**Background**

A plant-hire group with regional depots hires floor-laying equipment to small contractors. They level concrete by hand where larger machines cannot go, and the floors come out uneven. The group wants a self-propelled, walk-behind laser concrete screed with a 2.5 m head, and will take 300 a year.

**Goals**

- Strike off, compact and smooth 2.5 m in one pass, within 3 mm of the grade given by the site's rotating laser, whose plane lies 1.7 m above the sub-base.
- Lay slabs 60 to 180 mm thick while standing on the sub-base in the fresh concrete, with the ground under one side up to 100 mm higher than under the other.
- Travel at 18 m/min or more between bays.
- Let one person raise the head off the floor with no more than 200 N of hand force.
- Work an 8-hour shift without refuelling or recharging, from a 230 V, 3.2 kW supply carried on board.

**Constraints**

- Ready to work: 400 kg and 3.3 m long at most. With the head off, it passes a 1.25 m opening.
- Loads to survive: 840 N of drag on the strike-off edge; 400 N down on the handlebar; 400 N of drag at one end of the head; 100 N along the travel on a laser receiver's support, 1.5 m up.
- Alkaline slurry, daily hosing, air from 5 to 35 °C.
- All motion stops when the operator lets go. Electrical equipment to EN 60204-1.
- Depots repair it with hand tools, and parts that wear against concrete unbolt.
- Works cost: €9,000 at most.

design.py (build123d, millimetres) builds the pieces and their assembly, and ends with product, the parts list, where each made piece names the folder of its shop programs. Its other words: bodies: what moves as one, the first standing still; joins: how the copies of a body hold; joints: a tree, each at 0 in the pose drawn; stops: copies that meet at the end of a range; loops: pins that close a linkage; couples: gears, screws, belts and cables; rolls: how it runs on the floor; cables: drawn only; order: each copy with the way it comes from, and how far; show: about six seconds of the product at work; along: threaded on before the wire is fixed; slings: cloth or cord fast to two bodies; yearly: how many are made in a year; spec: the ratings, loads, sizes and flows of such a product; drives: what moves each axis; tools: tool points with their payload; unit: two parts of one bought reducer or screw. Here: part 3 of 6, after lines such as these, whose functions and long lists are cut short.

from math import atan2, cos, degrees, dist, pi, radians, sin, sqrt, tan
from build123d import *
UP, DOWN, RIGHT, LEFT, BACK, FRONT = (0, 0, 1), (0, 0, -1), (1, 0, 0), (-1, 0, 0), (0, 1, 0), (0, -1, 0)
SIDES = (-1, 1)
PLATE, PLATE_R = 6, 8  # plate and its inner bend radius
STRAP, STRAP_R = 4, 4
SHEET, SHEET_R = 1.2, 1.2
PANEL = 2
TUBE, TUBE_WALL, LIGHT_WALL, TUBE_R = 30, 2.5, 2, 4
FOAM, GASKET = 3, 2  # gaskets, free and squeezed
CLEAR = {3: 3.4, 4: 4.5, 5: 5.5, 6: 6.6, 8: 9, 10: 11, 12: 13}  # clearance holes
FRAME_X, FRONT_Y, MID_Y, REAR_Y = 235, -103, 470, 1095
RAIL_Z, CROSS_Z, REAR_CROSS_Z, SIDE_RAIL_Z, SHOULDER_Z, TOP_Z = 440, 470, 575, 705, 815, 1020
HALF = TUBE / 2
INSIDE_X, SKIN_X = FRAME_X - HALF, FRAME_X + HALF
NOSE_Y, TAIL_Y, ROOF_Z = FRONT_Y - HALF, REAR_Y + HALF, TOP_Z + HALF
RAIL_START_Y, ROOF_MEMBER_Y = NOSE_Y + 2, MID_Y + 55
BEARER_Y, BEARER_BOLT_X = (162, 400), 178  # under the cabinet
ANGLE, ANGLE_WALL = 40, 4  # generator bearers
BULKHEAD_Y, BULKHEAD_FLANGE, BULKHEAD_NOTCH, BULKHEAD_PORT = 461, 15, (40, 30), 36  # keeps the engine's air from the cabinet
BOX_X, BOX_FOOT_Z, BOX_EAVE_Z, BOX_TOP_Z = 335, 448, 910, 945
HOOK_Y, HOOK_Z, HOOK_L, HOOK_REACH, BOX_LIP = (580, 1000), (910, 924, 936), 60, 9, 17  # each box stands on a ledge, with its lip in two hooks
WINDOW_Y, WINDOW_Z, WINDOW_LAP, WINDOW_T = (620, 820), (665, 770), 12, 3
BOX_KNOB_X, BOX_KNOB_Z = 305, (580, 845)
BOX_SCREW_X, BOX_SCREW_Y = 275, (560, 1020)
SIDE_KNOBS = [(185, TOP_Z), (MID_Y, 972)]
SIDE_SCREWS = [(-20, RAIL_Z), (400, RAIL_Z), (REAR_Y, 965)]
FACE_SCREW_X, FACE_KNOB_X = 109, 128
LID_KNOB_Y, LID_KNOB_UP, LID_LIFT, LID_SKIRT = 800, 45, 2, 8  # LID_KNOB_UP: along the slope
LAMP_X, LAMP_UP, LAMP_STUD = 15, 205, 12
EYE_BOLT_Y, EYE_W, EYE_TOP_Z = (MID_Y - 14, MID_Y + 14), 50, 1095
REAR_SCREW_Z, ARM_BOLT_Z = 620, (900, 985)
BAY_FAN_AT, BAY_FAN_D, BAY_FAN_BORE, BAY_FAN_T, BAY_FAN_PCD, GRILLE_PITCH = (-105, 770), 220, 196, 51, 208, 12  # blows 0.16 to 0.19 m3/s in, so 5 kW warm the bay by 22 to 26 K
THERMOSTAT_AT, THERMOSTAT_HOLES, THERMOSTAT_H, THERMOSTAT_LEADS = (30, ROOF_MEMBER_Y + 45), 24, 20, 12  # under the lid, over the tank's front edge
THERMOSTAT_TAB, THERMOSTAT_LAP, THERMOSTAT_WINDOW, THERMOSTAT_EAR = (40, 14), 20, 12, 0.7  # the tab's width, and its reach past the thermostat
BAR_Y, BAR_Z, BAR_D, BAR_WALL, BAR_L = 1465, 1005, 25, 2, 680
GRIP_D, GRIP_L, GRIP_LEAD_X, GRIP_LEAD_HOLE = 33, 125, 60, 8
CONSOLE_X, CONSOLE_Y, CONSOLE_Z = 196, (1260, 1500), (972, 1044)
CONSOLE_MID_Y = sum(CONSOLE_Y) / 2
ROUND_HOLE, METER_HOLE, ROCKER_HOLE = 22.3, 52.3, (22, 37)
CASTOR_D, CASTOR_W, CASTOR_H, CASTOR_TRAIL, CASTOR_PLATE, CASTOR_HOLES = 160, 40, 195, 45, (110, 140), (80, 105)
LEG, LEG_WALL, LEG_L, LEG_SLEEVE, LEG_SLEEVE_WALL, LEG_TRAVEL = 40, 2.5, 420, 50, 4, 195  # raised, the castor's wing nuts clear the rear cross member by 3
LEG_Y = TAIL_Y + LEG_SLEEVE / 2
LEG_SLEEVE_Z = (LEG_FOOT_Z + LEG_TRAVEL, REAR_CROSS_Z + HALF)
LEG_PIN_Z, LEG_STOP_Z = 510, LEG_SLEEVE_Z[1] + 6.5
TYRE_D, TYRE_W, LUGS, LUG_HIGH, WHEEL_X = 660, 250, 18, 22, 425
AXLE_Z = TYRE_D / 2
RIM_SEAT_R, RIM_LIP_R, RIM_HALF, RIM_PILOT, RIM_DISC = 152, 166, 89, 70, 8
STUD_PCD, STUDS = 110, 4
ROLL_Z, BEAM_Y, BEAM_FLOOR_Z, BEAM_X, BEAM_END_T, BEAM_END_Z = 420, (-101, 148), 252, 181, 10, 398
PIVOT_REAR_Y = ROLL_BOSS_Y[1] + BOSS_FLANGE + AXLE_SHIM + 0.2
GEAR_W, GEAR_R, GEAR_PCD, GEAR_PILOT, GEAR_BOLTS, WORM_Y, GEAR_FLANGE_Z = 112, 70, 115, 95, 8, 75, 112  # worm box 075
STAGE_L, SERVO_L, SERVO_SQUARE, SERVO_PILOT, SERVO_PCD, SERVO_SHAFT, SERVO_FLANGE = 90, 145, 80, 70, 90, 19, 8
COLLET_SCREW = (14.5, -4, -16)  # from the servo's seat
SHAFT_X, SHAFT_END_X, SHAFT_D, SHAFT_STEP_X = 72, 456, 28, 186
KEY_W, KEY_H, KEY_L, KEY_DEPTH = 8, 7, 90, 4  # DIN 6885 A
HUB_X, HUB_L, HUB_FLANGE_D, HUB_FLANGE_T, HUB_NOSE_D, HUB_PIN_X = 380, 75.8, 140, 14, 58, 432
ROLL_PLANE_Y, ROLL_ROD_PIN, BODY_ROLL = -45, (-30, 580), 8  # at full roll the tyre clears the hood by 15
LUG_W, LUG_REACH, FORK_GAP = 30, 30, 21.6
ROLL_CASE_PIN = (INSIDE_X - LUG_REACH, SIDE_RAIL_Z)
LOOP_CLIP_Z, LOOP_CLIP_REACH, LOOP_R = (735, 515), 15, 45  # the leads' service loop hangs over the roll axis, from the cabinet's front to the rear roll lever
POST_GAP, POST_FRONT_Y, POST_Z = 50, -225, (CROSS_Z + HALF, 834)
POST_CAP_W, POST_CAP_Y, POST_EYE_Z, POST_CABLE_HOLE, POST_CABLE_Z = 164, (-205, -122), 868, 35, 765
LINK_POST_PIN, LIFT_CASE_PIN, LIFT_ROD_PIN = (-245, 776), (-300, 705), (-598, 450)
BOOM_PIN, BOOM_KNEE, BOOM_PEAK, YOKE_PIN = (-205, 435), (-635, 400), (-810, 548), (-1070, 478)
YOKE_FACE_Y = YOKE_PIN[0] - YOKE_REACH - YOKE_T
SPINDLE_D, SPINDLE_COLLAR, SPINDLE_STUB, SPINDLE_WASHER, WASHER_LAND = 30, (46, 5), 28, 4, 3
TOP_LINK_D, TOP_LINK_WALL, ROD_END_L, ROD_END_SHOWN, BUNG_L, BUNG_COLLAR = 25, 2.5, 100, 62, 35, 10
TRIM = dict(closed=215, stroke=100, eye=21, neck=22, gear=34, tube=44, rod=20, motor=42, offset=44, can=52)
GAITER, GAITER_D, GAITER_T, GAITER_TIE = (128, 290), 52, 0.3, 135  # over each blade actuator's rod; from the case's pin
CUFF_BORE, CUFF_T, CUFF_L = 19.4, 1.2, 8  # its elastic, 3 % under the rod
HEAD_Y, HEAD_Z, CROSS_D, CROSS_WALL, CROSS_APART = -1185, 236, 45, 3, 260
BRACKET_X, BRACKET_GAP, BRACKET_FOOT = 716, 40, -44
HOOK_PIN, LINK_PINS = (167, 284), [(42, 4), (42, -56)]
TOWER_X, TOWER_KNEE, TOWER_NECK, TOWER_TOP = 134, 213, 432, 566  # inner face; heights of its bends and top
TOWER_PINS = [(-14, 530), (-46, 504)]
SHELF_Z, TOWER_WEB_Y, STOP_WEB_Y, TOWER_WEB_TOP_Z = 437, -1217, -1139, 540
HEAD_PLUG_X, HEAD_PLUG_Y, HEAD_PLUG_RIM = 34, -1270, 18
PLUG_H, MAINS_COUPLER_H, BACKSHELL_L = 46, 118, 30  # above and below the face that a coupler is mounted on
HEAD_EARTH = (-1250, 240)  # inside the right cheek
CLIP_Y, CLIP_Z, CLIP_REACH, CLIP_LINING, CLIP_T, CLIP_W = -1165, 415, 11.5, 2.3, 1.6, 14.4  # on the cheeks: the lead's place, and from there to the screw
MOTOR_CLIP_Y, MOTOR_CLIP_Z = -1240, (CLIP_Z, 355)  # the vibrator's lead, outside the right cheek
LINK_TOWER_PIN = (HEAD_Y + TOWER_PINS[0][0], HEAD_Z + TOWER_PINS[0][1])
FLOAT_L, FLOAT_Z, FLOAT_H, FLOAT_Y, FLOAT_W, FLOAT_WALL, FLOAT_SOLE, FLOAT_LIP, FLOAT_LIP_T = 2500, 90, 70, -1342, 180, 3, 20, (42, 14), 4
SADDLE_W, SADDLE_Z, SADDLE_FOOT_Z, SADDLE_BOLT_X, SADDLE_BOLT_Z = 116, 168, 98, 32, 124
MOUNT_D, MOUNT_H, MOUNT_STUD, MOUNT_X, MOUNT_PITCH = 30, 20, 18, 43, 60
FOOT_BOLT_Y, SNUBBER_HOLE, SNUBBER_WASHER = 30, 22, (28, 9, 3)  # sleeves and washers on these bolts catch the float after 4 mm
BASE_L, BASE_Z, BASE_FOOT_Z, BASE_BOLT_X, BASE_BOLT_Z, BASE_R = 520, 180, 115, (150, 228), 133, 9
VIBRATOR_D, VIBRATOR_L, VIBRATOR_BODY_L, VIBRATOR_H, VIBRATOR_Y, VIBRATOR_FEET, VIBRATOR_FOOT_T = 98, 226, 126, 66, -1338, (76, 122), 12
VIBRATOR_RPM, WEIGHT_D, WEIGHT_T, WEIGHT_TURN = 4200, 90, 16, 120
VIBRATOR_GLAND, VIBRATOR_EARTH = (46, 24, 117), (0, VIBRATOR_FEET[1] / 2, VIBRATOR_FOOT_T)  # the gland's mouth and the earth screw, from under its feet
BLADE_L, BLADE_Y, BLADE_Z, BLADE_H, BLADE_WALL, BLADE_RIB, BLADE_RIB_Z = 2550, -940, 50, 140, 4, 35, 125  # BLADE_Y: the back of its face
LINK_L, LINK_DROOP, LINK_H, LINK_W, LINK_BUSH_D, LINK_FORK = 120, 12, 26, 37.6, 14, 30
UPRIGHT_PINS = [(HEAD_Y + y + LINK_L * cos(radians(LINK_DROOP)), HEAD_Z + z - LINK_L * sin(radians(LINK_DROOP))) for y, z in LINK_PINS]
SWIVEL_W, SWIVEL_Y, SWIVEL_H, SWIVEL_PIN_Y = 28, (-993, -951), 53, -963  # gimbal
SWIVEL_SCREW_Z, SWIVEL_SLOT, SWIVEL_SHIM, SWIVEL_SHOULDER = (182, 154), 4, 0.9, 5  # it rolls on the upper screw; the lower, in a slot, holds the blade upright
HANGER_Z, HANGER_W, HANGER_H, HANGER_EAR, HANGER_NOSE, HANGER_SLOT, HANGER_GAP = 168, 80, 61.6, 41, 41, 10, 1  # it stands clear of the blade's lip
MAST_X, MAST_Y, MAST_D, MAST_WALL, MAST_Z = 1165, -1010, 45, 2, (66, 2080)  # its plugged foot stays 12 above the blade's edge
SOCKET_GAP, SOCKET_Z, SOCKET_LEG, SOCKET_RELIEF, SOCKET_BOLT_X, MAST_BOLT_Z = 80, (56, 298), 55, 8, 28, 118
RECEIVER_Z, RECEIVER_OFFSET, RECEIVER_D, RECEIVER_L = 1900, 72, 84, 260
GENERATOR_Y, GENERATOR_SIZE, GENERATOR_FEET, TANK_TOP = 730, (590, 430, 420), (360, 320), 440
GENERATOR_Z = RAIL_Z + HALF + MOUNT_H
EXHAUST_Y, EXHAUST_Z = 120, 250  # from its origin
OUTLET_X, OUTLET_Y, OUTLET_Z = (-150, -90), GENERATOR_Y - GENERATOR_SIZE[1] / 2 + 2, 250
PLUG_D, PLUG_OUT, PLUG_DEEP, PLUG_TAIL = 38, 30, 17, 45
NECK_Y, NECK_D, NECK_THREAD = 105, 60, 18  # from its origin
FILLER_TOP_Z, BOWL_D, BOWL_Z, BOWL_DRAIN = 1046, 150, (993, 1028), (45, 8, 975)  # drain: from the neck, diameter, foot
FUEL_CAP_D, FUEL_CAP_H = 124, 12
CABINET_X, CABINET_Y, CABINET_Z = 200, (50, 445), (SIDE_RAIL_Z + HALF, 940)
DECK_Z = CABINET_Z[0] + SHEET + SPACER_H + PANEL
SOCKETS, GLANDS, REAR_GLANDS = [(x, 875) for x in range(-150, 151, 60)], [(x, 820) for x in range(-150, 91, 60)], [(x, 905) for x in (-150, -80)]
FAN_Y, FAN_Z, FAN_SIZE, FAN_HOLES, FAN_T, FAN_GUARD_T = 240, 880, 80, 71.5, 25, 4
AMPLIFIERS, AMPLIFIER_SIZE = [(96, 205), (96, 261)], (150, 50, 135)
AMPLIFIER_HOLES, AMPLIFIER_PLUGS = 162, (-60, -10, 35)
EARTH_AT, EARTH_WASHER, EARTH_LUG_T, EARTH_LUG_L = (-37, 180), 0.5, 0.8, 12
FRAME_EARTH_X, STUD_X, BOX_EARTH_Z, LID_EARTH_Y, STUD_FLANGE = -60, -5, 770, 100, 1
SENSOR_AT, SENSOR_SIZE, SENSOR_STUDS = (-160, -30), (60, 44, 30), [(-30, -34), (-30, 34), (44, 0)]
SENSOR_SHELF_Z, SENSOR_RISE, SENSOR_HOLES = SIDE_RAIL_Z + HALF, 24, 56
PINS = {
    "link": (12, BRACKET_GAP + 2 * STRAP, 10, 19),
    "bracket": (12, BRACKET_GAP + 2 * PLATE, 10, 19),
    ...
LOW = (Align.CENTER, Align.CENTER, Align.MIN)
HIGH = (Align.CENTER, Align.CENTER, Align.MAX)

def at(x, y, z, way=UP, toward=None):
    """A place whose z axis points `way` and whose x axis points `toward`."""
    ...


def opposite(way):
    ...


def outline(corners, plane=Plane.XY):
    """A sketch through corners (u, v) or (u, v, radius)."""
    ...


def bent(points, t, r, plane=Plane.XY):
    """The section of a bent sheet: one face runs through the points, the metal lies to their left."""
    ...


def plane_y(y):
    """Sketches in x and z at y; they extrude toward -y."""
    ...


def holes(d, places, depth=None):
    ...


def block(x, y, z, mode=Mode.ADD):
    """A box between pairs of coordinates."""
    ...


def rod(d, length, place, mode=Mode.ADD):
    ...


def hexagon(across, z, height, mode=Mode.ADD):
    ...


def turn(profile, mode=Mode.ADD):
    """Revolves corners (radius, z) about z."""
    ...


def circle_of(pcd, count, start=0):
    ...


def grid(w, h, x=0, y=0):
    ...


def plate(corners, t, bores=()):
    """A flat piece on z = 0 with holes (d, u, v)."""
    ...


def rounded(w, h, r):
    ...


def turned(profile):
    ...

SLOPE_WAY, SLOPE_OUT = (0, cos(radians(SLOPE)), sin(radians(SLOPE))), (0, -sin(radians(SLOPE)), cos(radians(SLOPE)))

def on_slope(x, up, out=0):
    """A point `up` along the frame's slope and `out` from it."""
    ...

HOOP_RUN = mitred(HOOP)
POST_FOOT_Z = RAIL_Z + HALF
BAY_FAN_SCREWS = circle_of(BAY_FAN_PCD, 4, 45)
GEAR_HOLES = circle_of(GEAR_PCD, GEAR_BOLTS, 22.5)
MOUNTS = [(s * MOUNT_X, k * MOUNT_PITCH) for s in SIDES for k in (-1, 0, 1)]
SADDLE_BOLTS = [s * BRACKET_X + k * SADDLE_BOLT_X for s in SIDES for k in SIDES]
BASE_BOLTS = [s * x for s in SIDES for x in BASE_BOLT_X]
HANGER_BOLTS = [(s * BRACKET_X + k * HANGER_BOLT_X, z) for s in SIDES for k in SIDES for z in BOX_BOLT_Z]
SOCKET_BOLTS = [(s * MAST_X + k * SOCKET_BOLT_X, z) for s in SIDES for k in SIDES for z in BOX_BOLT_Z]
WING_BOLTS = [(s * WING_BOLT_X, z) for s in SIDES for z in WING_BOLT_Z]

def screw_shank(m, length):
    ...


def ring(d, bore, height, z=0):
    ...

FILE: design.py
def make_cable_tie(d, leads=0, reach=0):
    """Round a tube, and round leads `leads` across that stand `reach` above it on the side away from its head."""
    with BuildPart() as tie:
        for grow, mode in ((1.3, Mode.ADD), (0, Mode.SUBTRACT)):
            with BuildSketch(Plane.XY.offset(-2.4)):
                Circle(d / 2 + grow)
                if leads:
                    with Locations(((leads - d) / 2 - reach, 0)):
                        Circle(leads / 2 + grow)
            extrude(amount=4.8, mode=mode)
        block((d / 2 + 0.5, d / 2 + 6), (-3, 3), (-3.5, 3.5))
    return tie.part


def make_grip():
    r, bore = GRIP_D / 2, BAR_D / 2
    return turned([(0, 4), (r + 1, 4, 2), (r + 1, -6), (r - 1, -9), (r, -GRIP_L / 2), (r - 1, 12 - GRIP_L), (r + 4, 8 - GRIP_L), (r + 4, 4 - GRIP_L), (bore, 4 - GRIP_L), (bore, 0), (0, 0)])


ROD_END_BALL, ROD_END_WIDE = 28.6, 21


def make_rod_end():
    """The bore runs along x, the shank along z."""
    with BuildPart() as eye:
        rod(42, 15, at(-7.5, 0, 0, RIGHT))
        turn([(0, 16), (7, 16), (8, 24), (8, ROD_END_L - 1), (7, ROD_END_L), (0, ROD_END_L)])
        Sphere(ROD_END_BALL / 2 + 0.03, mode=Mode.SUBTRACT)
    return eye.part


def make_rod_end_ball():
    with BuildPart() as ball:
        Sphere(ROD_END_BALL / 2)
        Box(ROD_END_BALL, ROD_END_BALL, ROD_END_WIDE, mode=Mode.INTERSECT)
        holes(16, [(0, 0)])
    return ball.part


def make_tube_end():
    r, spigot = TOP_LINK_D / 2, TOP_LINK_D / 2 - TOP_LINK_WALL - 0.1
    return turned([(8, 0), (r, 0), (r, BUNG_COLLAR), (spigot, BUNG_COLLAR), (spigot, BUNG_L), (8, BUNG_L)])


# ---------------------------------------------------------------- bought units

def make_actuator_case(a):
    """The rear pin lies along y at the origin; the rod points to +z and the motor lies at +x."""
    top, reach = a["neck"] + a["gear"], a["closed"] - 24
    with BuildPart() as case:
        with BuildSketch(Plane.XY.offset(a["neck"])):
            with Locations(((a["offset"] + a["motor"] / 2 - a["tube"] / 2) / 2, 0)):
                RectangleRounded(a["offset"] + a["motor"] / 2 + a["tube"] / 2 + 2, max(a["tube"], a["motor"]) + 2, 12)
        extrude(amount=a["gear"])
        extrude(outline([(-12, a["neck"]), (-12, -12, 11.5), (12, -12, 11.5), (12, a["neck"])], Plane.XZ), a["eye"] / 2, both=True)
        rod(a["tube"], reach - top, at(0, 0, top))
        rod(a["motor"] - 2, a["can"], at(a["offset"], 0, top))
        fillet(case.edges().filter_by(GeomType.CIRCLE).filter_by(lambda e: abs(e.radius - a["motor"] / 2 + 1) < 0.01).sort_by(Axis.Z)[-1], 4)
        rod(a["rod"] + 0.1, reach, at(0, 0, a["neck"] + 8), Mode.SUBTRACT)
        holes(12.1, [at(0, 0, 0, BACK)])
    return case.part


def make_actuator_rod(a):
    """Origin on its pin."""
    with BuildPart() as ram:
        rod(a["rod"], a["closed"] - a["neck"] - 12, at(0, 0, 0, DOWN))
        rod(24, TRIM["eye"], at(0, -TRIM["eye"] / 2, 0, BACK))
        holes(12.1, [at(0, 0, 0, BACK)])
    return ram.part


def make_gaiter():
    """Tied to the actuator's tube; its elastic cuff grips the rod, so it folds as the rod draws in. Its slack is not drawn"""
    (top, hem), neck, r, t = GAITER, TRIM["tube"] / 2, GAITER_D / 2, GAITER_T
    cloth = [(neck, top), (neck, GAITER_TIE + 5), (r - t, GAITER_TIE + 25), (r - t, hem - 50), (neck - 3, hem - 30), (TRIM["rod"] / 2 + 1, hem - 18)]
    cuff = [(CUFF_BORE / 2, hem - CUFF_L), (CUFF_BORE / 2, hem), (CUFF_BORE / 2 + CUFF_T, hem), (CUFF_BORE / 2 + CUFF_T, hem - CUFF_L)]
    return turned(cloth + cuff + [(radius + t, z) for radius, z in cloth[::-1]])


def make_tyre():
    r = TYRE_D / 2
    crown, w = r - LUG_HIGH, TYRE_W / 2
    skin = [(RIM_SEAT_R, RIM_HALF), (RIM_LIP_R + 1, RIM_HALF), (RIM_LIP_R + 3, 101), (212, w - 4, 70), (272, w - 4, 60), (crown - 6, w - 20, 18), (crown, 45, 200)]
    room = [(RIM_SEAT_R - 5, 70), (RIM_SEAT_R, 70), (176, 84), (214, w - 16, 50), (268, w - 16, 40), (crown - 14, w - 36, 16)]
    tread = [(240, w), (r - 12, w, 10), (r, 45)]
    lug = [(38, -8), (52, 12), (8, 54, 60), (-20, 98), (-30, w + 5), (-60, w + 5), (-44, 82, 80), (-8, 34)]

    def both_sides(half):
        return half + [(c[0], -c[1], *c[2:]) for c in half[::-1]]

    bars = []
    for k, (x, y) in enumerate(circle_of(TYRE_D + 10, 2 * LUGS)):  # chevrons, left and right in turn
        side = SIDES[k % 2]
        bars += outline([(c[0], side * c[1], *c[2:]) for c in lug], Plane((x, y, 0), (y, -x, 0), (-x, -y, 0))).faces()
    with BuildPart() as tyre:
        extrude(bars, r + 5 - 252)
        turn(both_sides(tread), Mode.INTERSECT)
        turn(both_sides(skin))
        turn(both_sides(room), Mode.SUBTRACT)
    return tyre.part


RIM_DISC_Z = HUB_X + HUB_FLANGE_T - WHEEL_X


def make_rim():
    """12 x 7, four holes on 110; z points outward."""
    seat, lip, half, disc = RIM_SEAT_R, RIM_LIP_R, RIM_HALF, RIM_DISC_Z
    with BuildPart() as rim:
        turn([(lip, -100), (lip - 1, -half), (seat, -half), (seat, -64), (134, -48), (134, 30), (146, 42), (146, 56), (seat, 62), (seat, half), (lip - 1, half), (lip, 101, 2), (lip - 6, 101, 2),
              (lip - 8, half + 5, 3), (seat - 5, half + 5, 6), (seat - 5, 64, 4), (141, 58, 4), (141, 44, 4), (129, 32, 6), (129, disc + 22, 10), (108, disc + RIM_DISC, 20),
              (RIM_PILOT / 2, disc + RIM_DISC), (RIM_PILOT / 2, disc), (110, disc), (129, disc + 8), (129, -50), (seat - 5, -66), (seat - 5, -half - 5), (lip - 8, -half - 5), (lip - 6, -100)])
        holes(CLEAR[10], circle_of(STUD_PCD, STUDS, 45))
    return rim.part


def make_tyre_valve():
    return turned([(0, 0), (7, 0), (7, 5), (4, 12), (4, 30), (0, 30)])


WORM_D, WORM_WHEEL_D, HOLLOW_D = 24, 124, 45


def make_gearbox():
    """Worm box with a planetary stage on its input; origin in the middle of the output."""
    half, top = GEAR_W / 2, GEAR_FLANGE_Z + STAGE_L
    with BuildPart() as box:
        rod(2 * GEAR_R, GEAR_W, at(-half, 0, 0, RIGHT))
        rod(GEAR_PILOT - 0.06, GEAR_W + 6, at(-half - 3, 0, 0, RIGHT))
        block((-44, 44), (-86, -30), (-60, 60))
        block((-42, 42), (30, WORM_Y + 44), (-62, 62))
        rod(64, GEAR_FLANGE_Z - 62, at(0, WORM_Y, 62))
        rod(SERVO_SQUARE - 2, STAGE_L, at(0, WORM_Y, GEAR_FLANGE_Z))
        for z, h in ((GEAR_FLANGE_Z - 10, 22), (top - 30, 30)):
            extrude(outline([(x, y + WORM_Y, r) for x, y, r in rounded(SERVO_SQUARE, SERVO_SQUARE, 6)], Plane.XY.offset(z)), h)
        rod(HOLLOW_D + 0.1, 2 * GEAR_W, at(-GEAR_W, 0, 0, RIGHT), Mode.SUBTRACT)
        rod(WORM_WHEEL_D + 4, 34, at(-17, 0, 0, RIGHT), Mode.SUBTRACT)
        rod(WORM_D + 0.1, top + 52, at(0, WORM_Y, -52), Mode.SUBTRACT)
        rod(46, 44, at(0, WORM_Y, top - 44), Mode.SUBTRACT)
        rod(10, SERVO_SQUARE, at(COLLET_SCREW[0], WORM_Y, top + COLLET_SCREW[2], FRONT), Mode.SUBTRACT)  # for the collet's key
        rod(SERVO_PILOT, 4, at(0, WORM_Y, top - 4), Mode.SUBTRACT)
        holes(8, [at(s * half, y, z, RIGHT) for s in SIDES for y, z in GEAR_HOLES], 16)
        holes(6, [(x, WORM_Y + y, top) for x, y in SERVO_HOLES], 15)
    return box.part


def make_gearbox_output():
    with BuildPart() as wheel:
        rod(HOLLOW_D, GEAR_W + 4, at(-GEAR_W / 2 - 2, 0, 0, RIGHT))
        rod(WORM_WHEEL_D, 33.6, at(-16.8, 0, 0, RIGHT))
        holes(SHAFT_D, [at(0, 0, 0, RIGHT)])
        block((-GEAR_W, GEAR_W), (-KEY_W / 2, KEY_W / 2), (0, SHAFT_D / 2 + 3.3), Mode.SUBTRACT)
    return wheel.part


def make_gearbox_input():
    """Origin on the servo's seat."""
    low = -GEAR_FLANGE_Z - STAGE_L - 51.8
    with BuildPart() as collet:
        turn([(0, low), (WORM_D / 2, low), (WORM_D / 2, -43.8), (14, -43.8), (14, -24), (21.5, -24), (21.5, -8), (SERVO_SHAFT / 2, -8), (SERVO_SHAFT / 2, -37), (0, -37)])
        block((0, 22), (-0.75, 0.75), (-36, 0), Mode.SUBTRACT)
        rod(9, 20, at(*COLLET_SCREW, FRONT), Mode.SUBTRACT)
        rod(CLEAR[5], 4, at(*COLLET_SCREW, BACK), Mode.SUBTRACT)
        rod(5, 30, at(*COLLET_SCREW, BACK), Mode.SUBTRACT)
    return collet.part


SERVO_HOLES = circle_of(SERVO_PCD, 4, 45)


def make_servo():
    half = SERVO_SQUARE / 2
    with BuildPart() as servo:
        extrude(outline(rounded(SERVO_SQUARE, SERVO_SQUARE, 6)), SERVO_L - 30)
        for x, y in SERVO_HOLES:
            block((x * 0.75, 2 * x), (y * 0.75, 2 * y), (SERVO_FLANGE, SERVO_L), Mode.SUBTRACT)
        rod(66, 30, at(0, 0, SERVO_L - 30))  # encoder
        rod(SERVO_PILOT - 0.04, 3, at(0, 0, -3))
        block((-10, 10), (-half - 14, -half), (78, 98))  # power and brake plug
        block((-8, 8), (-half - 6, -30), (SERVO_L - 24, SERVO_L - 8))  # encoder plug
        turn([(0, -3), (SERVO_SHAFT / 2 + 0.05, -3), (SERVO_SHAFT / 2 + 0.05, 16), (21, 16), (21, 84), (0, 84)], Mode.SUBTRACT)
        holes(CLEAR[6], SERVO_HOLES, SERVO_FLANGE)
    return servo.part


def make_servo_rotor():
    return turned([(0, -35), (SERVO_SHAFT / 2, -35), (SERVO_SHAFT / 2, 16.2), (20.5, 16.2), (20.5, 83.8), (0, 83.8)])


def make_vibrator():
    """Origin under its feet."""
    half, r = VIBRATOR_BODY_L / 2, VIBRATOR_D / 2
    with BuildPart() as motor:
        rod(VIBRATOR_D, VIBRATOR_BODY_L, at(-half, 0, VIBRATOR_H, RIGHT))
        extrude(outline(rounded(VIBRATOR_FEET[0] + 26, VIBRATOR_FEET[1] + 22, 10)), VIBRATOR_FOOT_T)
        block((-45, 45), (-30, 30), (VIBRATOR_FOOT_T, VIBRATOR_H))
        extrude(outline([(x, y + 8, c) for x, y, c in rounded(56, 50, 6)], Plane.XY.offset(VIBRATOR_H + r - 16)), 26)  # terminal box
        with Locations(at(*VIBRATOR_GLAND, LEFT)):  # its gland
            Cylinder(6, 20, align=LOW)
        extrude(outline(circle_of(16, 6), Plane(at(28, *VIBRATOR_GLAND[1:], RIGHT))), 5)
        rod(15.1, VIBRATOR_L, at(-VIBRATOR_L / 2, 0, VIBRATOR_H, RIGHT), Mode.SUBTRACT)
        rod(45, 80, at(-40, 0, VIBRATOR_H, RIGHT), Mode.SUBTRACT)
        holes(CLEAR[8], grid(*VIBRATOR_FEET), VIBRATOR_FOOT_T)
        holes(4, [VIBRATOR_EARTH], 10)
    return motor.part


def make_vibrator_cover():
    r, h = VIBRATOR_D / 2, (VIBRATOR_L - VIBRATOR_BODY_L) / 2
    return turned([(r, 0), (r, h, 8), (0, h), (0, h - 1.5), (r - 1.5, h - 1.5, 6.5), (r - 1.5, 0)])


def make_vibrator_rotor():
    """At each end one half disc is turned against the other, which leaves 0.015 kg m of the 0.03: 3000 N at full speed."""
    start, stack = VIBRATOR_BODY_L / 2 + 3, 2 * WEIGHT_T
    with BuildPart() as rotor:
        for s in SIDES:
            for k, turned_by in enumerate((-WEIGHT_TURN / 2, WEIGHT_TURN / 2)):
                with Locations(Rot(turned_by, 0, 0) * at(s * (start + (k + 0.5) * WEIGHT_T), 0, 0, LEFT)):
                    Cylinder(WEIGHT_D / 2, WEIGHT_T, 180, align=(Align.CENTER, Align.MIN, Align.CENTER))
        rod(15, 2 * (start + stack + 8), at(-start - stack - 8, 0, 0, RIGHT))
        rod(44, 79.6, at(-39.8, 0, 0, RIGHT))
    return rotor.part


def make_generator_frame():
    (w, d, h), tube = GENERATOR_SIZE, 22
    with BuildPart() as frame:
        for s in SIDES:
            with BuildSketch(Plane.YZ.offset(s * (w - tube) / 2 - tube / 2)):
                with Locations((0, h / 2)):
                    RectangleRounded(d, h, 60)
                    RectangleRounded(d - 2 * tube, h - 2 * tube, 60 - tube, mode=Mode.SUBTRACT)
            extrude(amount=tube)
            block((tube - w / 2, w / 2 - tube), (s * GENERATOR_FEET[1] / 2 - 25, s * GENERATOR_FEET[1] / 2 + 25), (0, STRAP))
            block((tube - w / 2, w / 2 - tube), (s * 130, s * 150), (h - 110, h - 100))  # rails under the tank
            block((s * (w / 2 - tube), s * (w / 2 - 1)), (tube - d / 2 - 5, d / 2 - tube + 5), (h - 110, h - 100))
        block((-150, 150), (-140, 140), (STRAP, 20))  # bed
        block((tube - w / 2, w / 2 - tube), (-d / 2 + 2, -d / 2 + 40), (200, 300))  # outlet panel
        holes(PLUG_D, [at(x, OUTLET_Y - GENERATOR_Y, OUTLET_Z, FRONT) for x in OUTLET_X], PLUG_DEEP)
        holes(CLEAR[8], grid(*GENERATOR_FEET), STRAP)
    return frame.part


def make_generator_engine():
    with BuildPart() as engine:
        extrude(outline([(-110, 20), (80, 20), (80, 120), (170, 170, 10), (125, 262, 10), (30, 215), (-110, 215, 60)], Plane.YZ.offset(-150)), 140)
        rod(230, 70, at(-150, -30, 150, LEFT))  # fan cowl
        rod(165, 40, at(-220, -30, 150, LEFT))  # rope starter
        block((-272, -258), (-110, -40), (225, 245))  # its grip
        block((-262, -150), (90, 185), (150, 295))  # air cleaner
        block((-150, -140), (90, 140), (150, 200))
        rod(30, 40, at(-12, EXHAUST_Y, 225, RIGHT))
        rod(100, 230, at(20, EXHAUST_Y, EXHAUST_Z, RIGHT))  # silencer
        rod(26, BOX_X + 2 - 250, at(250, EXHAUST_Y, EXHAUST_Z, RIGHT))  # tail pipe, out through the side box
    return engine.part


def make_alternator():
    with BuildPart() as alternator:
        rod(180, 40, at(-10, -30, 125, RIGHT))
        rod(160, 170, at(30, -30, 125, RIGHT))
        rod(176, 55, at(200, -30, 125, RIGHT))
        block((100, 150), (-80, 20), (20, 70))
    return alternator.part

def make_starter_battery():
    with BuildPart() as battery:
        block((0, 150), (100, 187), (20, 120))
        for x in (14, 136):
            rod(12, 6, at(x, 172, 120))
    return battery.part


def make_fuel_tank():
    with BuildPart() as tank:
        block((-245, 245), (-165, 165), (GENERATOR_SIZE[2] - 100, TANK_TOP))
        fillet(tank.edges().filter_by(Axis.Z), 50)
        fillet(tank.edges().group_by(Axis.Z)[-1], 25)
        rod(NECK_D, NECK_THREAD, at(0, NECK_Y, TANK_TOP))
    return tank.part


FILLER_H = FILLER_TOP_Z - GENERATOR_Z - TANK_TOP


def make_fuel_filler():
    """Stays on the tank. Its bowl, wider than the lid's hole, catches what is spilt, and a hose leads that to the ground.."""
    r, rim, (drain_y, drain_d, _) = NECK_D / 2, BOWL_D / 2, BOWL_DRAIN
    floor, top, spout = (z - GENERATOR_Z - TANK_TOP for z in (*BOWL_Z, BOWL_DRAIN[2]))
    with BuildPart() as neck:
        turn([(r, 0), (r + 5, 0), (r + 5, floor), (drain_y, floor), (rim, floor + 12), (rim, top), (rim - 3, top), (rim - 3, floor + 14), (drain_y, floor + 3), (r, floor + 3),
              (r, FILLER_H), (r - 4, FILLER_H), (r - 4, NECK_THREAD), (r, NECK_THREAD)])
        rod(drain_d, floor + 2 - spout, at(0, drain_y, spout))
        holes(drain_d - 3, [(0, drain_y)])
    return neck.part


def make_fuel_cap():
    """Origin on the neck's mouth."""
    r, rim = NECK_D / 2, FUEL_CAP_D / 2
    return turned([(r, 0), (r, -NECK_THREAD), (r + 4, -NECK_THREAD), (r + 4, -4), (rim, -4), (rim, 4, 4), (40, FUEL_CAP_H, 30), (0, FUEL_CAP_H), (0, 0)])


def make_work_lamp():
    """Origin where its hollow stud meets the lid."""
    with BuildPart() as lamp:
        extrude(outline([(x, z + 78, r) for x, z, r in rounded(110, 100, 12)], plane_y(-12)), 46)
        extrude(outline([(x, z + 78, r) for x, z, r in rounded(88, 78, 6)], plane_y(-55)), 3, mode=Mode.SUBTRACT)
        for x in range(-40, 41, 16):
            block((x - 1.5, x + 1.5), (-12, -2), (40, 118))  # cooling fins
        rod(40, 8, at(0, 0, 0, SLOPE_OUT))
        rod(28, 42, at(0, 0, 0, SLOPE_OUT))
        rod(LAMP_STUD, 18, at(0, 0, 0, opposite(SLOPE_OUT)))
    return lamp.part


def make_lamp_lens():
    with BuildPart() as lens:
        extrude(outline([(x, z + 78, r) for x, z, r in rounded(88, 78, 6)], plane_y(-55)), 2)
    return lens.part


def make_receiver():
    """Origin in its clamp, on the mast's axis; the head lies at +x."""
    half = RECEIVER_L / 2
    with BuildPart() as receiver:
        for z, h in ((-half, 45), (half - 35, 35)):
            rod(RECEIVER_D + 8, h, at(RECEIVER_OFFSET, 0, z))
        rod(RECEIVER_D - 8, RECEIVER_L, at(RECEIVER_OFFSET, 0, -half))
        rod(16, 22, at(RECEIVER_OFFSET, 0, -half, DOWN))  # plug
        for z in (-half + 8, half - 30):
            block((0, RECEIVER_OFFSET - 30), (-16, 16), (z, z + 25))
        rod(MAST_D + 12, RECEIVER_L - 13, at(0, 0, 8 - half))
        rod(22, 46, at(0, 0, 0, LEFT))
        holes(MAST_D + 0.3, [(0, 0)])
        rod(8, 50, at(0, 0, 0, LEFT), Mode.SUBTRACT)
    return receiver.part


def make_receiver_window():
    return ring(RECEIVER_D, RECEIVER_D - 8, RECEIVER_L - 80, 45 - RECEIVER_L / 2)


def make_castor_plate():
    with BuildPart() as top:
        extrude(outline(rounded(*CASTOR_PLATE, 10)), -STRAP)
        turn([(0, -STRAP), (38, -STRAP), (38, -10), (7, -10), (7, -22.4), (11, -22.4), (11, -26), (0, -26)])
        holes(CLEAR[10], grid(*CASTOR_HOLES))
    return top.part


CASTOR_AXLE = (0, -CASTOR_TRAIL, CASTOR_D / 2 - CASTOR_H)


def make_castor_fork():
    _, y, z = CASTOR_AXLE
    half = CASTOR_W / 2 + 9
    with BuildPart() as fork:
        extrude(bent([(half, z - 20), (half, -18), (-half, -18), (-half, z - 20)], STRAP, STRAP_R, Plane.XZ), 100, both=True)
        extrude(outline([(38, -18), (-38, -18), (y - 18, z - 16, 14), (y + 14, z - 16, 14), (38, -34)], Plane.YZ), half, both=True, mode=Mode.INTERSECT)
        rod(76, 7.8, at(0, 0, -18))
        holes(14.2, [(0, 0)], 30)
        rod(12, 2 * half + 16, at(-half - 8, y, z, RIGHT))
    return fork.part


def make_castor_wheel():
    r, w = CASTOR_D / 2, CASTOR_W / 2
    half = [(6.05, w + 4.8), (14, w + 4.8), (14, 8), (r - 22, 8), (r - 18, w), (r, w, 6)]
    return turned(half + [(c[0], -c[1], *c[2:]) for c in half[::-1]])


def make_din_rail(length):
    """Top hat 35 x 7.5, EN 60715."""
    with BuildPart() as rail:
        extrude(outline([(-17.5, 7.5), (-12.5, 7.5), (-12.5, 1), (12.5, 1), (12.5, 7.5), (17.5, 7.5), (17.5, 6.5), (13.5, 6.5), (13.5, 0), (-13.5, 0), (-13.5, 6.5), (-17.5, 6.5)], Plane.YZ), length / 2, both=True)
        holes(CLEAR[4], [(s * (length / 2 - 15), 0) for s in SIDES])
    return rail.part


def make_rail_unit(w, d, h, step):
    """Clips on a rail along x; its terminals lie on a shoulder `step` wide at each end."""
    with BuildPart() as unit:
        half = [(0, 7.5), (17.55, 7.5), (17.55, 6.45), (16.9, 6.45), (17.6, 3), (d / 2, 3), (d / 2, 0.7 * h), (d / 2 - step, 0.7 * h), (d / 2 - step, h)]
        extrude(outline(half[1:] + [(-y, z) for y, z in half[:0:-1]], Plane.YZ), w / 2, both=True)
        with Locations((0, 0, 0.7 * h)), GridLocations(w / max(2, w // 14), d - step, int(max(2, w // 14)), 2):
            Hole(2.5, 5)
    return unit.part


def make_amplifier():
    w, d, h = AMPLIFIER_SIZE
    with BuildPart() as amplifier:
        block((-w / 2, w / 2), (-d / 2, d / 2), (0, h))
        block((-AMPLIFIER_HOLES / 2 - 6, AMPLIFIER_HOLES / 2 + 6), (-d / 2, d / 2), (0, 3))
        for x in AMPLIFIER_PLUGS:
            block((x, x + 32), (-18, -4), (h, h + 10))  # plugs
        for y in (10, 15, 20):
            block((-w / 2, w / 2), (y, y + 2.5), (8, 60), Mode.SUBTRACT)  # heat sink
        holes(CLEAR[4], [(s * AMPLIFIER_HOLES / 2, 0) for s in SIDES])
    return amplifier.part


def make_fan():
    with BuildPart() as fan:
        extrude(outline(rounded(FAN_SIZE, FAN_SIZE, 4)), FAN_T)
        turn([(18, 0), (38, 0), (38, FAN_T), (18, FAN_T)], Mode.SUBTRACT)
        for k in range(4):
            with Locations(Rot(0, 0, 45 * k)):
                Box(FAN_SIZE - 2, 5, 3, align=LOW)
        holes(3.8, grid(FAN_HOLES, FAN_HOLES))
    return fan.part


def make_bay_fan():
    with BuildPart() as fan:
        add(ring(BAY_FAN_D, BAY_FAN_BORE, BAY_FAN_T))
        rod(90, BAY_FAN_T - 8, at(0, 0, 8))  # motor
        for k in range(2):
            with Locations(Pos(0, 0, BAY_FAN_T) * Rot(0, 0, 90 * k)):
                Box(BAY_FAN_PCD, 10, 6, align=HIGH)
        holes(3.8, BAY_FAN_SCREWS)
    return fan.part


def make_fan_guard():
    """Holds a filter mat behind its slots."""
    with BuildPart() as guard:
        extrude(outline(rounded(FAN_SIZE + 4, FAN_SIZE + 4, 5)), FAN_GUARD_T)
        rod(FAN_SIZE, 10, at(0, 0, 0))
        with BuildSketch():
            with GridLocations(0, 8, 1, 7):
                SlotOverall(54, 5)
        extrude(amount=10, mode=Mode.SUBTRACT)
        holes(CLEAR[5], grid(FAN_HOLES, FAN_HOLES))
    return guard.part


def make_gland():
    """M20 x 1.5; z = 0 on the wall's outer face."""
    with BuildPart() as gland:
        hexagon(25, 0, 6)
        turn([(0, -9), (10, -9), (10, 6), (12, 6), (12, 26, 5), (0, 26)])
        holes(13, [(0, 0)])
    return gland.part


COUPLING = [(10, -12), (10, 0), (14, 0), (14, 3), (10, 3), (10, 8), (13, 8), (13, 22), (10, 24)]  # thread, flange and coupling ring
BACKSHELL = [(0, -BACKSHELL_L), (6, -BACKSHELL_L), (8.5, 4 - BACKSHELL_L), (8.5, -20), (7.5, -20), (7.5, -18), (9, -18), (9, -12)]  # sealed, with a cord grip; the lock nut passes over it


def cord_grip(top):
    return [(10, top - 8), (6, top), (0, top)]


def make_connector():
    """A 20 mm panel socket with its screwed plug."""
    return turned([(0, -12), *COUPLING, *cord_grip(PLUG_H)])


def make_coupler():
    """In line: both halves close round their leads, so no terminal lies open."""
    return turned([*BACKSHELL, *COUPLING, *cord_grip(PLUG_H)])


def make_mains_coupler():
    ribs = [p for z in range(30, MAINS_COUPLER_H - 20, 12) for p in ((10, z), (11.5, z + 1), (11.5, z + 6), (10, z + 7))]
    return turned([*BACKSHELL, *COUPLING, *ribs, *cord_grip(MAINS_COUPLER_H)])


def make_thermostat():
    """Half-inch snap disc; origin on its cap's face."""
    with BuildPart() as switch:
        turn([(0, 0), (8.5, 0), (8.5, 2.1), (7.5, 2.1), (7.5, 11), (0, 11)])
        with BuildSketch():
            SlotCenterToCenter(THERMOSTAT_HOLES, 8)
        extrude(amount=THERMOSTAT_EAR)
        for s in SIDES:
            block((s * (THERMOSTAT_LEADS / 2 - 0.4), s * (THERMOSTAT_LEADS / 2 + 0.4)), (-3.15, 3.15), (11, THERMOSTAT_H))  # 6.3 mm tabs
        holes(CLEAR[3], [(s * THERMOSTAT_HOLES / 2, 0) for s in SIDES])
    return switch.part


def panel_part(head):
    """What stands in a 22.3 mm hole; head: its profile above the panel."""
    return [(0, -36), (10, -36), (10, -14), (11, -14), (11, 0), *head]


def make_stop_button():
    return turned(panel_part([(15, 0), (15, 10), (10, 12), (10, 20), (20, 22), (20, 34, 6), (0, 36)]))


def make_signal_lamp():
    return turned(panel_part([(14, 0), (14, 5), (11, 6), (11, 13, 4), (0, 13)]))


def make_speed_knob():
    return turned(panel_part([(18, 0), (18, 4), (11, 5), (10, 24, 2), (0, 24)]))


def make_key_switch():
    with BuildPart() as switch:
        turn(panel_part([(15, 0), (15, 9, 2), (0, 9)]))
        extrude(outline([(-4, 9), (4, 9), (12, 22, 4), (12, 42, 8), (-12, 42, 8), (-12, 22, 4)], Plane.XZ), 1.5, both=True)
    return switch.part


def make_rocker():
    w, d = ROCKER_HOLE[0] / 2 - 0.1, ROCKER_HOLE[1] / 2 - 0.1
    with BuildPart() as rocker:
        half = [(d, -22), (d, -PANEL - 6), (d + 0.6, -PANEL - 0.05), (d, -PANEL - 0.05), (d, 0)]
        extrude(outline(half + [(-y, z) for y, z in half[::-1]], Plane.YZ), w, both=True)
        extrude(outline([(-d - 3, 0), (d + 3, 0), (d + 3, 14, 3), (0, 10, 30), (-d - 3, 14, 3)], Plane.YZ), w + 1.6, both=True)
    return rocker.part


def make_hour_meter():
    r = METER_HOLE / 2 - 0.1
    return turned([(0, -30), (r, -30), (r, -PANEL - 6), (r + 0.5, -PANEL - 0.05), (r, -PANEL - 0.05), (r, 0), (r + 3, 0), (r + 3, 6, 2), (r - 2, 6), (r - 2, 4), (0, 4)])


def make_bubble_level():
    return plate(rounded(16, 50, 3), 12)


def make_tilt_sensor():
    w, d, h = SENSOR_SIZE
    with BuildPart() as sensor:
        extrude(outline(rounded(w, d, 4)), h)
        extrude(outline(rounded(20, SENSOR_HOLES + 12, 4)), 3)
        holes(CLEAR[4], [(0, s * SENSOR_HOLES / 2) for s in SIDES])
    return sensor.part


def make_swivel_screw():
    shoulder = SWIVEL_SHOULDER
    with BuildPart() as screw:
        turn([(0, 0), (6, 0), (6, shoulder), (10, shoulder), (10, shoulder + 6), (9, shoulder + 7), (0, shoulder + 7)])
        hexagon(6, shoulder + 2.5, 5, Mode.SUBTRACT)
        screw_shank(10, 12)
    return screw.part


# ---------------------------------------------------------------- where each copy stands; left before right

def across(x, y, z):
    """Plates in the machine's y and z that start at x."""
    return at(x, y, z, RIGHT)


def outward(side, x):
    """On the axle, with z pointing out of the machine and y up."""
    return at(side * x, 0, AXLE_Z, (side, 0, 0), (0, side, 0))


def along(a, b, toward):
    """At a, with z pointing to b and x as near to `toward` as may be."""
    way, side = (Vector(b) - Vector(a)).normalized(), Vector(toward)
    return Plane(a, side - way * side.dot(way), way).location


def pinned(middle, grip, way):
    """A pin's head and its nut, on either side of a fork; the head faces `way`."""
    half = Vector(way) * grip / 2
    return at(*(Vector(middle) + half), way), at(*(Vector(middle) - half), opposite(way))


def ends(middle, length, way):
    """Two bushes' places, at the ends of a bore."""
    return list(pinned(middle, length, way))


def turned_over(place, by=0):
    """On the far face of a stack `by` thick, facing the other way."""
    return place * Pos(0, 0, -by) * Rot(180, 0, 0)


ROLL_PINS = [(x, ROLL_PLANE_Y, z) for x, z in (ROLL_CASE_PIN, ROLL_ROD_PIN)]
LIFT_PINS = [(0, *LIFT_CASE_PIN), (0, *LIFT_ROD_PIN)]
TRIM_PINS = {s: [(s * BRACKET_X, HEAD_Y + HOOK_PIN[0], HEAD_Z + HOOK_PIN[1]), (s * BRACKET_X, *UPRIGHT_PINS[0])] for s in SIDES}
REAR_LINK_PINS = {s: [(s * BRACKET_X, HEAD_Y + y, HEAD_Z + z) for y, z in LINK_PINS] for s in SIDES}
FRONT_LINK_PINS = {s: [(s * BRACKET_X, *p) for p in UPRIGHT_PINS] for s in SIDES}
TOP_LINK_PINS = [(0, *LINK_POST_PIN), (0, *LINK_TOWER_PIN)]
TOP_LINK_ENDS = [along(*TOP_LINK_PINS, RIGHT), along(*TOP_LINK_PINS[::-1], RIGHT)]
LINK_WAY = (0, cos(radians(LINK_DROOP)), -sin(radians(LINK_DROOP)))
SWIVEL_AT = {s: (s * BRACKET_X, SWIVEL_PIN_Y, HANGER_Z) for s in SIDES}
VIBRATOR_AXIS = (0, VIBRATOR_Y, BASE_Z + VIBRATOR_H)
LAMP_AT = on_slope(LAMP_X, LAMP_UP, LID_LIFT + SHEET)
SKIN_OUT, PANEL_TOP, MOUNT_TOP, CABINET_LID_Z = SKIN_X + SHEET, CONSOLE_Z[1] + GASKET + PANEL, SADDLE_Z + MOUNT_H, CABINET_Z[1] + GASKET
SENSOR_Z = SENSOR_SHELF_Z + SENSOR_RISE
MAINS_PLUG_END = (OUTLET_X[0], OUTLET_Y - PLUG_OUT / 2, GENERATOR_Z + OUTLET_Z + PLUG_TAIL)

FORK_PINS = [pinned(p, PINS["fork"][1], way) for p, way in ((ROLL_PINS[0], BACK), (ROLL_PINS[1], BACK), (LIFT_PINS[1], LEFT))]
BRACKET_PINS = [pinned(p, PINS["bracket"][1], (s, 0, 0)) for s in SIDES for p in (TRIM_PINS[s][0], *REAR_LINK_PINS[s])]
LINK_END_PINS = [pinned(p, PINS["link"][1], (s, 0, 0)) for s in SIDES for p in FRONT_LINK_PINS[s]]
POST_PINS = [pinned(LIFT_PINS[0], PINS["post"][1], LEFT), *[pinned(p, PINS["post"][1], DOWN) for p in SWIVEL_AT.values()]]
TOP_PINS = [pinned(p, PINS["top link"][1], LEFT) for p in (*TOP_LINK_PINS, (0, HEAD_Y + TOWER_PINS[1][0], HEAD_Z + TOWER_PINS[1][1]))]  # the third ties the tower's cheeks
BOOM_PINS = [pinned((0, *p), PINS["boom"][1], LEFT) for p in (BOOM_PIN, YOKE_PIN)]
AXLE_PIN = pinned((0, NOSE_Y + PINS["roll"][1] / 2, ROLL_Z), PINS["roll"][1], BACK)
SPINDLE_AT = at(0, YOKE_FACE_Y - SPINDLE_COLLAR[1], YOKE_PIN[1], BACK)

FLOAT_MOUNTS = [(s * BRACKET_X + x, FLOAT_Y + y) for s in SIDES for x, y in MOUNTS]
GENERATOR_MOUNTS = grid(*GENERATOR_FEET, 0, GENERATOR_Y)
SADDLE_SCREWS = [at(x, FLOAT_Y + k * (FLOAT_W / 2 + STRAP), SADDLE_BOLT_Z, (0, k, 0)) for x in SADDLE_BOLTS for k in SIDES]
BASE_SCREWS = [at(x, FLOAT_Y + k * FLOAT_W / 2, BASE_BOLT_Z, (0, k, 0)) for x in BASE_BOLTS for k in SIDES]
FOOT_SCREWS = [at(s * BRACKET_X, FLOAT_Y + k * FOOT_BOLT_Y, MOUNT_TOP + STRAP + PLATE) for s in SIDES for k in SIDES]
VIBRATOR_SCREWS = [at(x, y, BASE_Z + VIBRATOR_FOOT_T) for x, y in grid(*VIBRATOR_FEET, 0, VIBRATOR_Y)]
HANGER_SCREWS = [at(x, BLADE_Y + BLADE_WALL, z, BACK) for x, z in HANGER_BOLTS]
WING_SCREWS = [at(x, BLADE_Y + BLADE_WALL + STRAP, z, BACK) for x, z in WING_BOLTS]
SOCKET_SCREWS = [at(x, BLADE_Y + BLADE_WALL, z, BACK) for x, z in SOCKET_BOLTS]
MAST_PINS = [pinned((s * MAST_X, MAST_Y, MAST_BOLT_Z), PINS["mast"][1], (s, 0, 0)) for s in SIDES]
EYE_SCREWS = [at(s * (SKIN_OUT + PLATE), y, TOP_Z, (s, 0, 0)) for s in SIDES for y in EYE_BOLT_Y]
ARM_SCREWS = [at(s * FRAME_X, TAIL_Y + SHEET + STRAP, z, BACK) for s in SIDES for z in ARM_BOLT_Z]
CASTOR_SCREWS = [at(x, y, CASTOR_H - STRAP, DOWN) for x, y in grid(*CASTOR_HOLES, 0, LEG_Y)]
LEG_STOP = pinned((0, LEG_Y, LEG_STOP_Z), LEG, LEFT)
SENSOR_POSTS = [(SENSOR_AT[0] + x, SENSOR_AT[1] + y) for x, y in SENSOR_STUDS]
CABINET_GLANDS = [*[at(x, CABINET_Y[0], z, FRONT) for x, z in GLANDS], *[at(x, CABINET_Y[1], z, BACK) for x, z in REAR_GLANDS]]
CABINET_SOCKETS = [at(x, CABINET_Y[0], z, FRONT) for x, z in SOCKETS]
HANDLE_GLANDS = [at(0, TAIL_Y + SHEET, ARM_BOLT_Z[1], BACK), at(0, CONSOLE_Y[0], ARM_BOLT_Z[1] + 12, FRONT)]
BEARER_FACE_Y = [GENERATOR_Y + s * (GENERATOR_FEET[1] / 2 + ANGLE / 2 + 2) for s in SIDES]
EARTHS = [at(*EARTH_AT, DECK_Z, UP, FRONT), at(FRAME_EARTH_X, BEARER_FACE_Y[0], POST_FOOT_Z - ANGLE / 2, FRONT, UP),
          at(TOWER_X, *HEAD_EARTH, LEFT, DOWN), Pos(0, VIBRATOR_Y, BASE_Z) * at(*VIBRATOR_EARTH, UP, BACK)]
FANS = [at(s * CABINET_X, FAN_Y, FAN_Z, (s, 0, 0)) for s in SIDES]
EARTH_STUDS = [at(STUD_X, CABINET_Y[0] + SHEET, BOX_EARTH_Z, BACK, UP), at(STUD_X, LID_EARTH_Y, CABINET_LID_Z, DOWN, BACK)]
BAY_FAN = at(BAY_FAN_AT[0], TAIL_Y, BAY_FAN_AT[1], FRONT)
HEAD_PLUGS = [at(k * HEAD_PLUG_X, HEAD_PLUG_Y, TOWER_WEB_TOP_Z + STRAP) for k in (-1, 0, 1)]
LEAD_CLIPS = [at(s * (TOWER_X + PLATE), CLIP_Y - CLIP_REACH, CLIP_Z, (s, 0, 0), FRONT) for s in SIDES]
MOTOR_CLIPS = [at(TOWER_X + PLATE, MOTOR_CLIP_Y - CLIP_REACH, z, RIGHT, FRONT) for z in MOTOR_CLIP_Z]
# On the cabinet and on the rear roll lever, a left and a right clip lie foot on foot under one screw
LOOP_SEATS = [at(0, CABINET_Y[0], LOOP_CLIP_Z[0], FRONT), at(0, ROLL_PLANE_Y + FORK_GAP / 2 + PLATE, LOOP_CLIP_Z[1], BACK)]
LOOP_CLIPS = [seat * at(0, 0, k * CLIP_T, UP, (-s, 0, 0)) for seat in LOOP_SEATS for k, s in enumerate(SIDES)]
THERMOSTAT = at(*THERMOSTAT_AT, TOP_Z - HALF - PANEL, DOWN)
THERMOSTAT_SCREWS = [THERMOSTAT * Pos(s * THERMOSTAT_HOLES / 2, 0, THERMOSTAT_EAR) for s in SIDES]
LID_SLOPE_KNOBS = [at(*on_slope(s * FRAME_X, LID_KNOB_UP), SLOPE_OUT) for s in SIDES]
# Each rivet nut, with the tube that it sits in
RIVET_NUTS = [nut for k, s in enumerate(SIDES, 1) for nut in (
    *[(f"{tube}-{k}", at(s * SKIN_X, y, z, (s, 0, 0))) for tube, (y, z) in zip(("Top rail", "Middle post", "Lower rail", "Lower rail", "Rear post"), SIDE_KNOBS + SIDE_SCREWS)],
    ("Shoulder member-1", at(s * FACE_SCREW_X, NOSE_Y, SHOULDER_Z, FRONT)), (f"Rear post-{k}", at(s * FRAME_X, TAIL_Y, REAR_SCREW_Z, BACK)),
    (f"Top rail-{k}", at(s * FRAME_X, LID_KNOB_Y, ROOF_Z)), (f"Slope tube-{k}", LID_SLOPE_KNOBS[k - 1]),
    *[(f"Cabinet bearer-{j}", at(s * BEARER_BOLT_X, y, CABINET_Z[0])) for j, y in enumerate(BEARER_Y, 1)])]
RECEIVERS = [at(s * MAST_X, MAST_Y, RECEIVER_Z, UP, (-s, 0, 0)) for s in SIDES]

# Units on the cabinet's rails: rail, x, and width, depth, height, terminal shoulder
RAIL_UNITS = {
    "Leakage breaker": ("Long rail", -151, (36, 82, 74, 18)), "Circuit breaker": ("Long rail", -123, (18, 82, 74, 18)), "Main contactor": ("Long rail", -90, (45, 78, 90, 16)),
    "Mains filter": ("Long rail", -44, (42, 90, 55, 14)), "Inverter": ("Long rail", 16, (72, 124, 135, 14)), "Power supply": ("Long rail", 111, (110, 125, 155, 12)),
    "PLC": ("Short rail", -120, (120, 90, 88, 18)), "Laser controller": ("Short rail", -28, (58, 100, 115, 16)),
    "Safety relay": ("Front rail", -12, (22.5, 90, 100, 16)), "Terminal row": ("Front rail", 72, (140, 50, 48, 16)), "Motor driver": ("Front rail", 166, (45, 66, 60, 14)),
}


def on_panel(x, y):
    return at(x, CONSOLE_MID_Y + y, PANEL_TOP)


PLACES = {
    # chassis
    "Lower rail": [at(s * FRAME_X, RAIL_START_Y, RAIL_Z, BACK) for s in SIDES],
    **{name: [Pos(s * FRAME_X, 0, 0) * run["place"] for s in SIDES] for name, run in zip(("Front post", "Slope tube", "Top rail"), HOOP_RUN)},
    "Middle post": [at(s * FRAME_X, MID_Y, POST_FOOT_Z) for s in SIDES],
    "Rear post": [at(s * FRAME_X, REAR_Y, POST_FOOT_Z) for s in SIDES],
    "Side rail": [at(s * FRAME_X, FRONT_Y + HALF, SIDE_RAIL_Z, BACK) for s in SIDES],
    "Cross member": [across(-INSIDE_X, y, z) for y, z in ((REAR_Y, RAIL_Z), (FRONT_Y, CROSS_Z), (REAR_Y, REAR_CROSS_Z), (ROOF_MEMBER_Y, TOP_Z), (REAR_Y, TOP_Z))],
    "Shoulder member": [across(-INSIDE_X, FRONT_Y, SHOULDER_Z)],
    "Cabinet bearer": [across(-INSIDE_X, y, SIDE_RAIL_Z) for y in BEARER_Y],
    "Pivot member": [across(TUBE_R - SKIN_X, PIVOT_REAR_Y + 10, CROSS_Z)],
    "Generator bearer": [at(s * INSIDE_X, y, POST_FOOT_Z, (-s, 0, 0), DOWN) for s, y in zip(SIDES, BEARER_FACE_Y)],
    "Pivot plate": [at(0, y + PLATE, ROLL_Z, FRONT) for y in (NOSE_Y, PIVOT_REAR_Y)],
    "Boom bracket": [at(0, *BOOM_PIN)],
    "Post cheek": [across(x, NOSE_Y, POST_Z[0]) for x in (-POST_GAP / 2 - PLATE, POST_GAP / 2)],
    "Post web": [at(0, NOSE_Y, POST_Z[0], FRONT)],
    "Post cap": [at(0, sum(POST_CAP_Y) / 2, POST_Z[1])],
    "Frame lug": [at(ROLL_CASE_PIN[0], ROLL_PLANE_Y + y, ROLL_CASE_PIN[1], FRONT, UP) for y in (-FORK_GAP / 2, FORK_GAP / 2 + PLATE)],
    "Sensor shelf": [at(*SENSOR_AT, SENSOR_SHELF_Z)],
    "Castor sleeve": [at(0, LEG_Y, LEG_SLEEVE_Z[0])],
    "Bulkhead": [at(0, BULKHEAD_Y, 0)],
    "Thermostat tab": [at(*THERMOSTAT_AT, TOP_Z - HALF - PANEL)],
    "Thermostat": [THERMOSTAT],
    "Thermostat screw": THERMOSTAT_SCREWS,
    "Thermostat nut": [turned_over(p, THERMOSTAT_EAR + PANEL) for p in THERMOSTAT_SCREWS],
    "Frame spacer": [*[turned_over(p, PLATE + SHEET) for p in EYE_SCREWS], *[turned_over(p, STRAP + SHEET) for p in ARM_SCREWS]],
    "Rivet nut": [place for _, place in RIVET_NUTS],
    "Grommet": [at(0, NOSE_Y, POST_CABLE_Z, BACK)],
    # hood
    "Left side panel": [at(-SKIN_X, 0, 0)],
    "Right side panel": [at(SKIN_X, 0, 0)],
    "Box hook": [at(s * SKIN_OUT, y, 0, UP, (s, 0, 0)) for s in SIDES for y in HOOK_Y],
    "Left side box": [at(-SKIN_OUT, 0, 0)],
    "Right side box": [at(SKIN_OUT, 0, 0)],
    "Window": [across(SHEET - BOX_X, sum(WINDOW_Y) / 2, sum(WINDOW_Z) / 2)],
    "Lid": [at(0, 0, 0)],
    "Rear panel": [at(0, TAIL_Y + SHEET, 0, FRONT)],
    "Bay fan": [BAY_FAN],
    "Bay fan screw": [turned_over(BAY_FAN * Pos(*p), SHEET) for p in BAY_FAN_SCREWS],
    "Lifting eye": [across(x, MID_Y, TOP_Z) for x in (-SKIN_OUT - PLATE, SKIN_OUT)],
    "Eye bolt": EYE_SCREWS,
    "Eye nut": [turned_over(p, PLATE + SHEET + TUBE) for p in EYE_SCREWS],
    "Panel knob": [at(s * SKIN_OUT, y, z, (s, 0, 0)) for s in SIDES for y, z in SIDE_KNOBS],
    "Face knob": [at(s * FACE_KNOB_X, NOSE_Y - SHEET, RAIL_Z, FRONT) for s in SIDES],
    "Panel screw": [p for s in SIDES for p in (*[at(s * SKIN_OUT, y, z, (s, 0, 0)) for y, z in SIDE_SCREWS], at(s * FACE_SCREW_X, NOSE_Y - SHEET, SHOULDER_Z, FRONT))],
    "Rear panel screw": [at(s * FRAME_X, TAIL_Y + SHEET, REAR_SCREW_Z, BACK) for s in SIDES],
    "Box knob": [p for s in SIDES for p in (*[at(s * BOX_KNOB_X, TAIL_Y + SHEET, z, BACK) for z in BOX_KNOB_Z], *[at(s * BOX_SCREW_X, y, BOX_FOOT_Z - SHEET, DOWN) for y in BOX_SCREW_Y])],
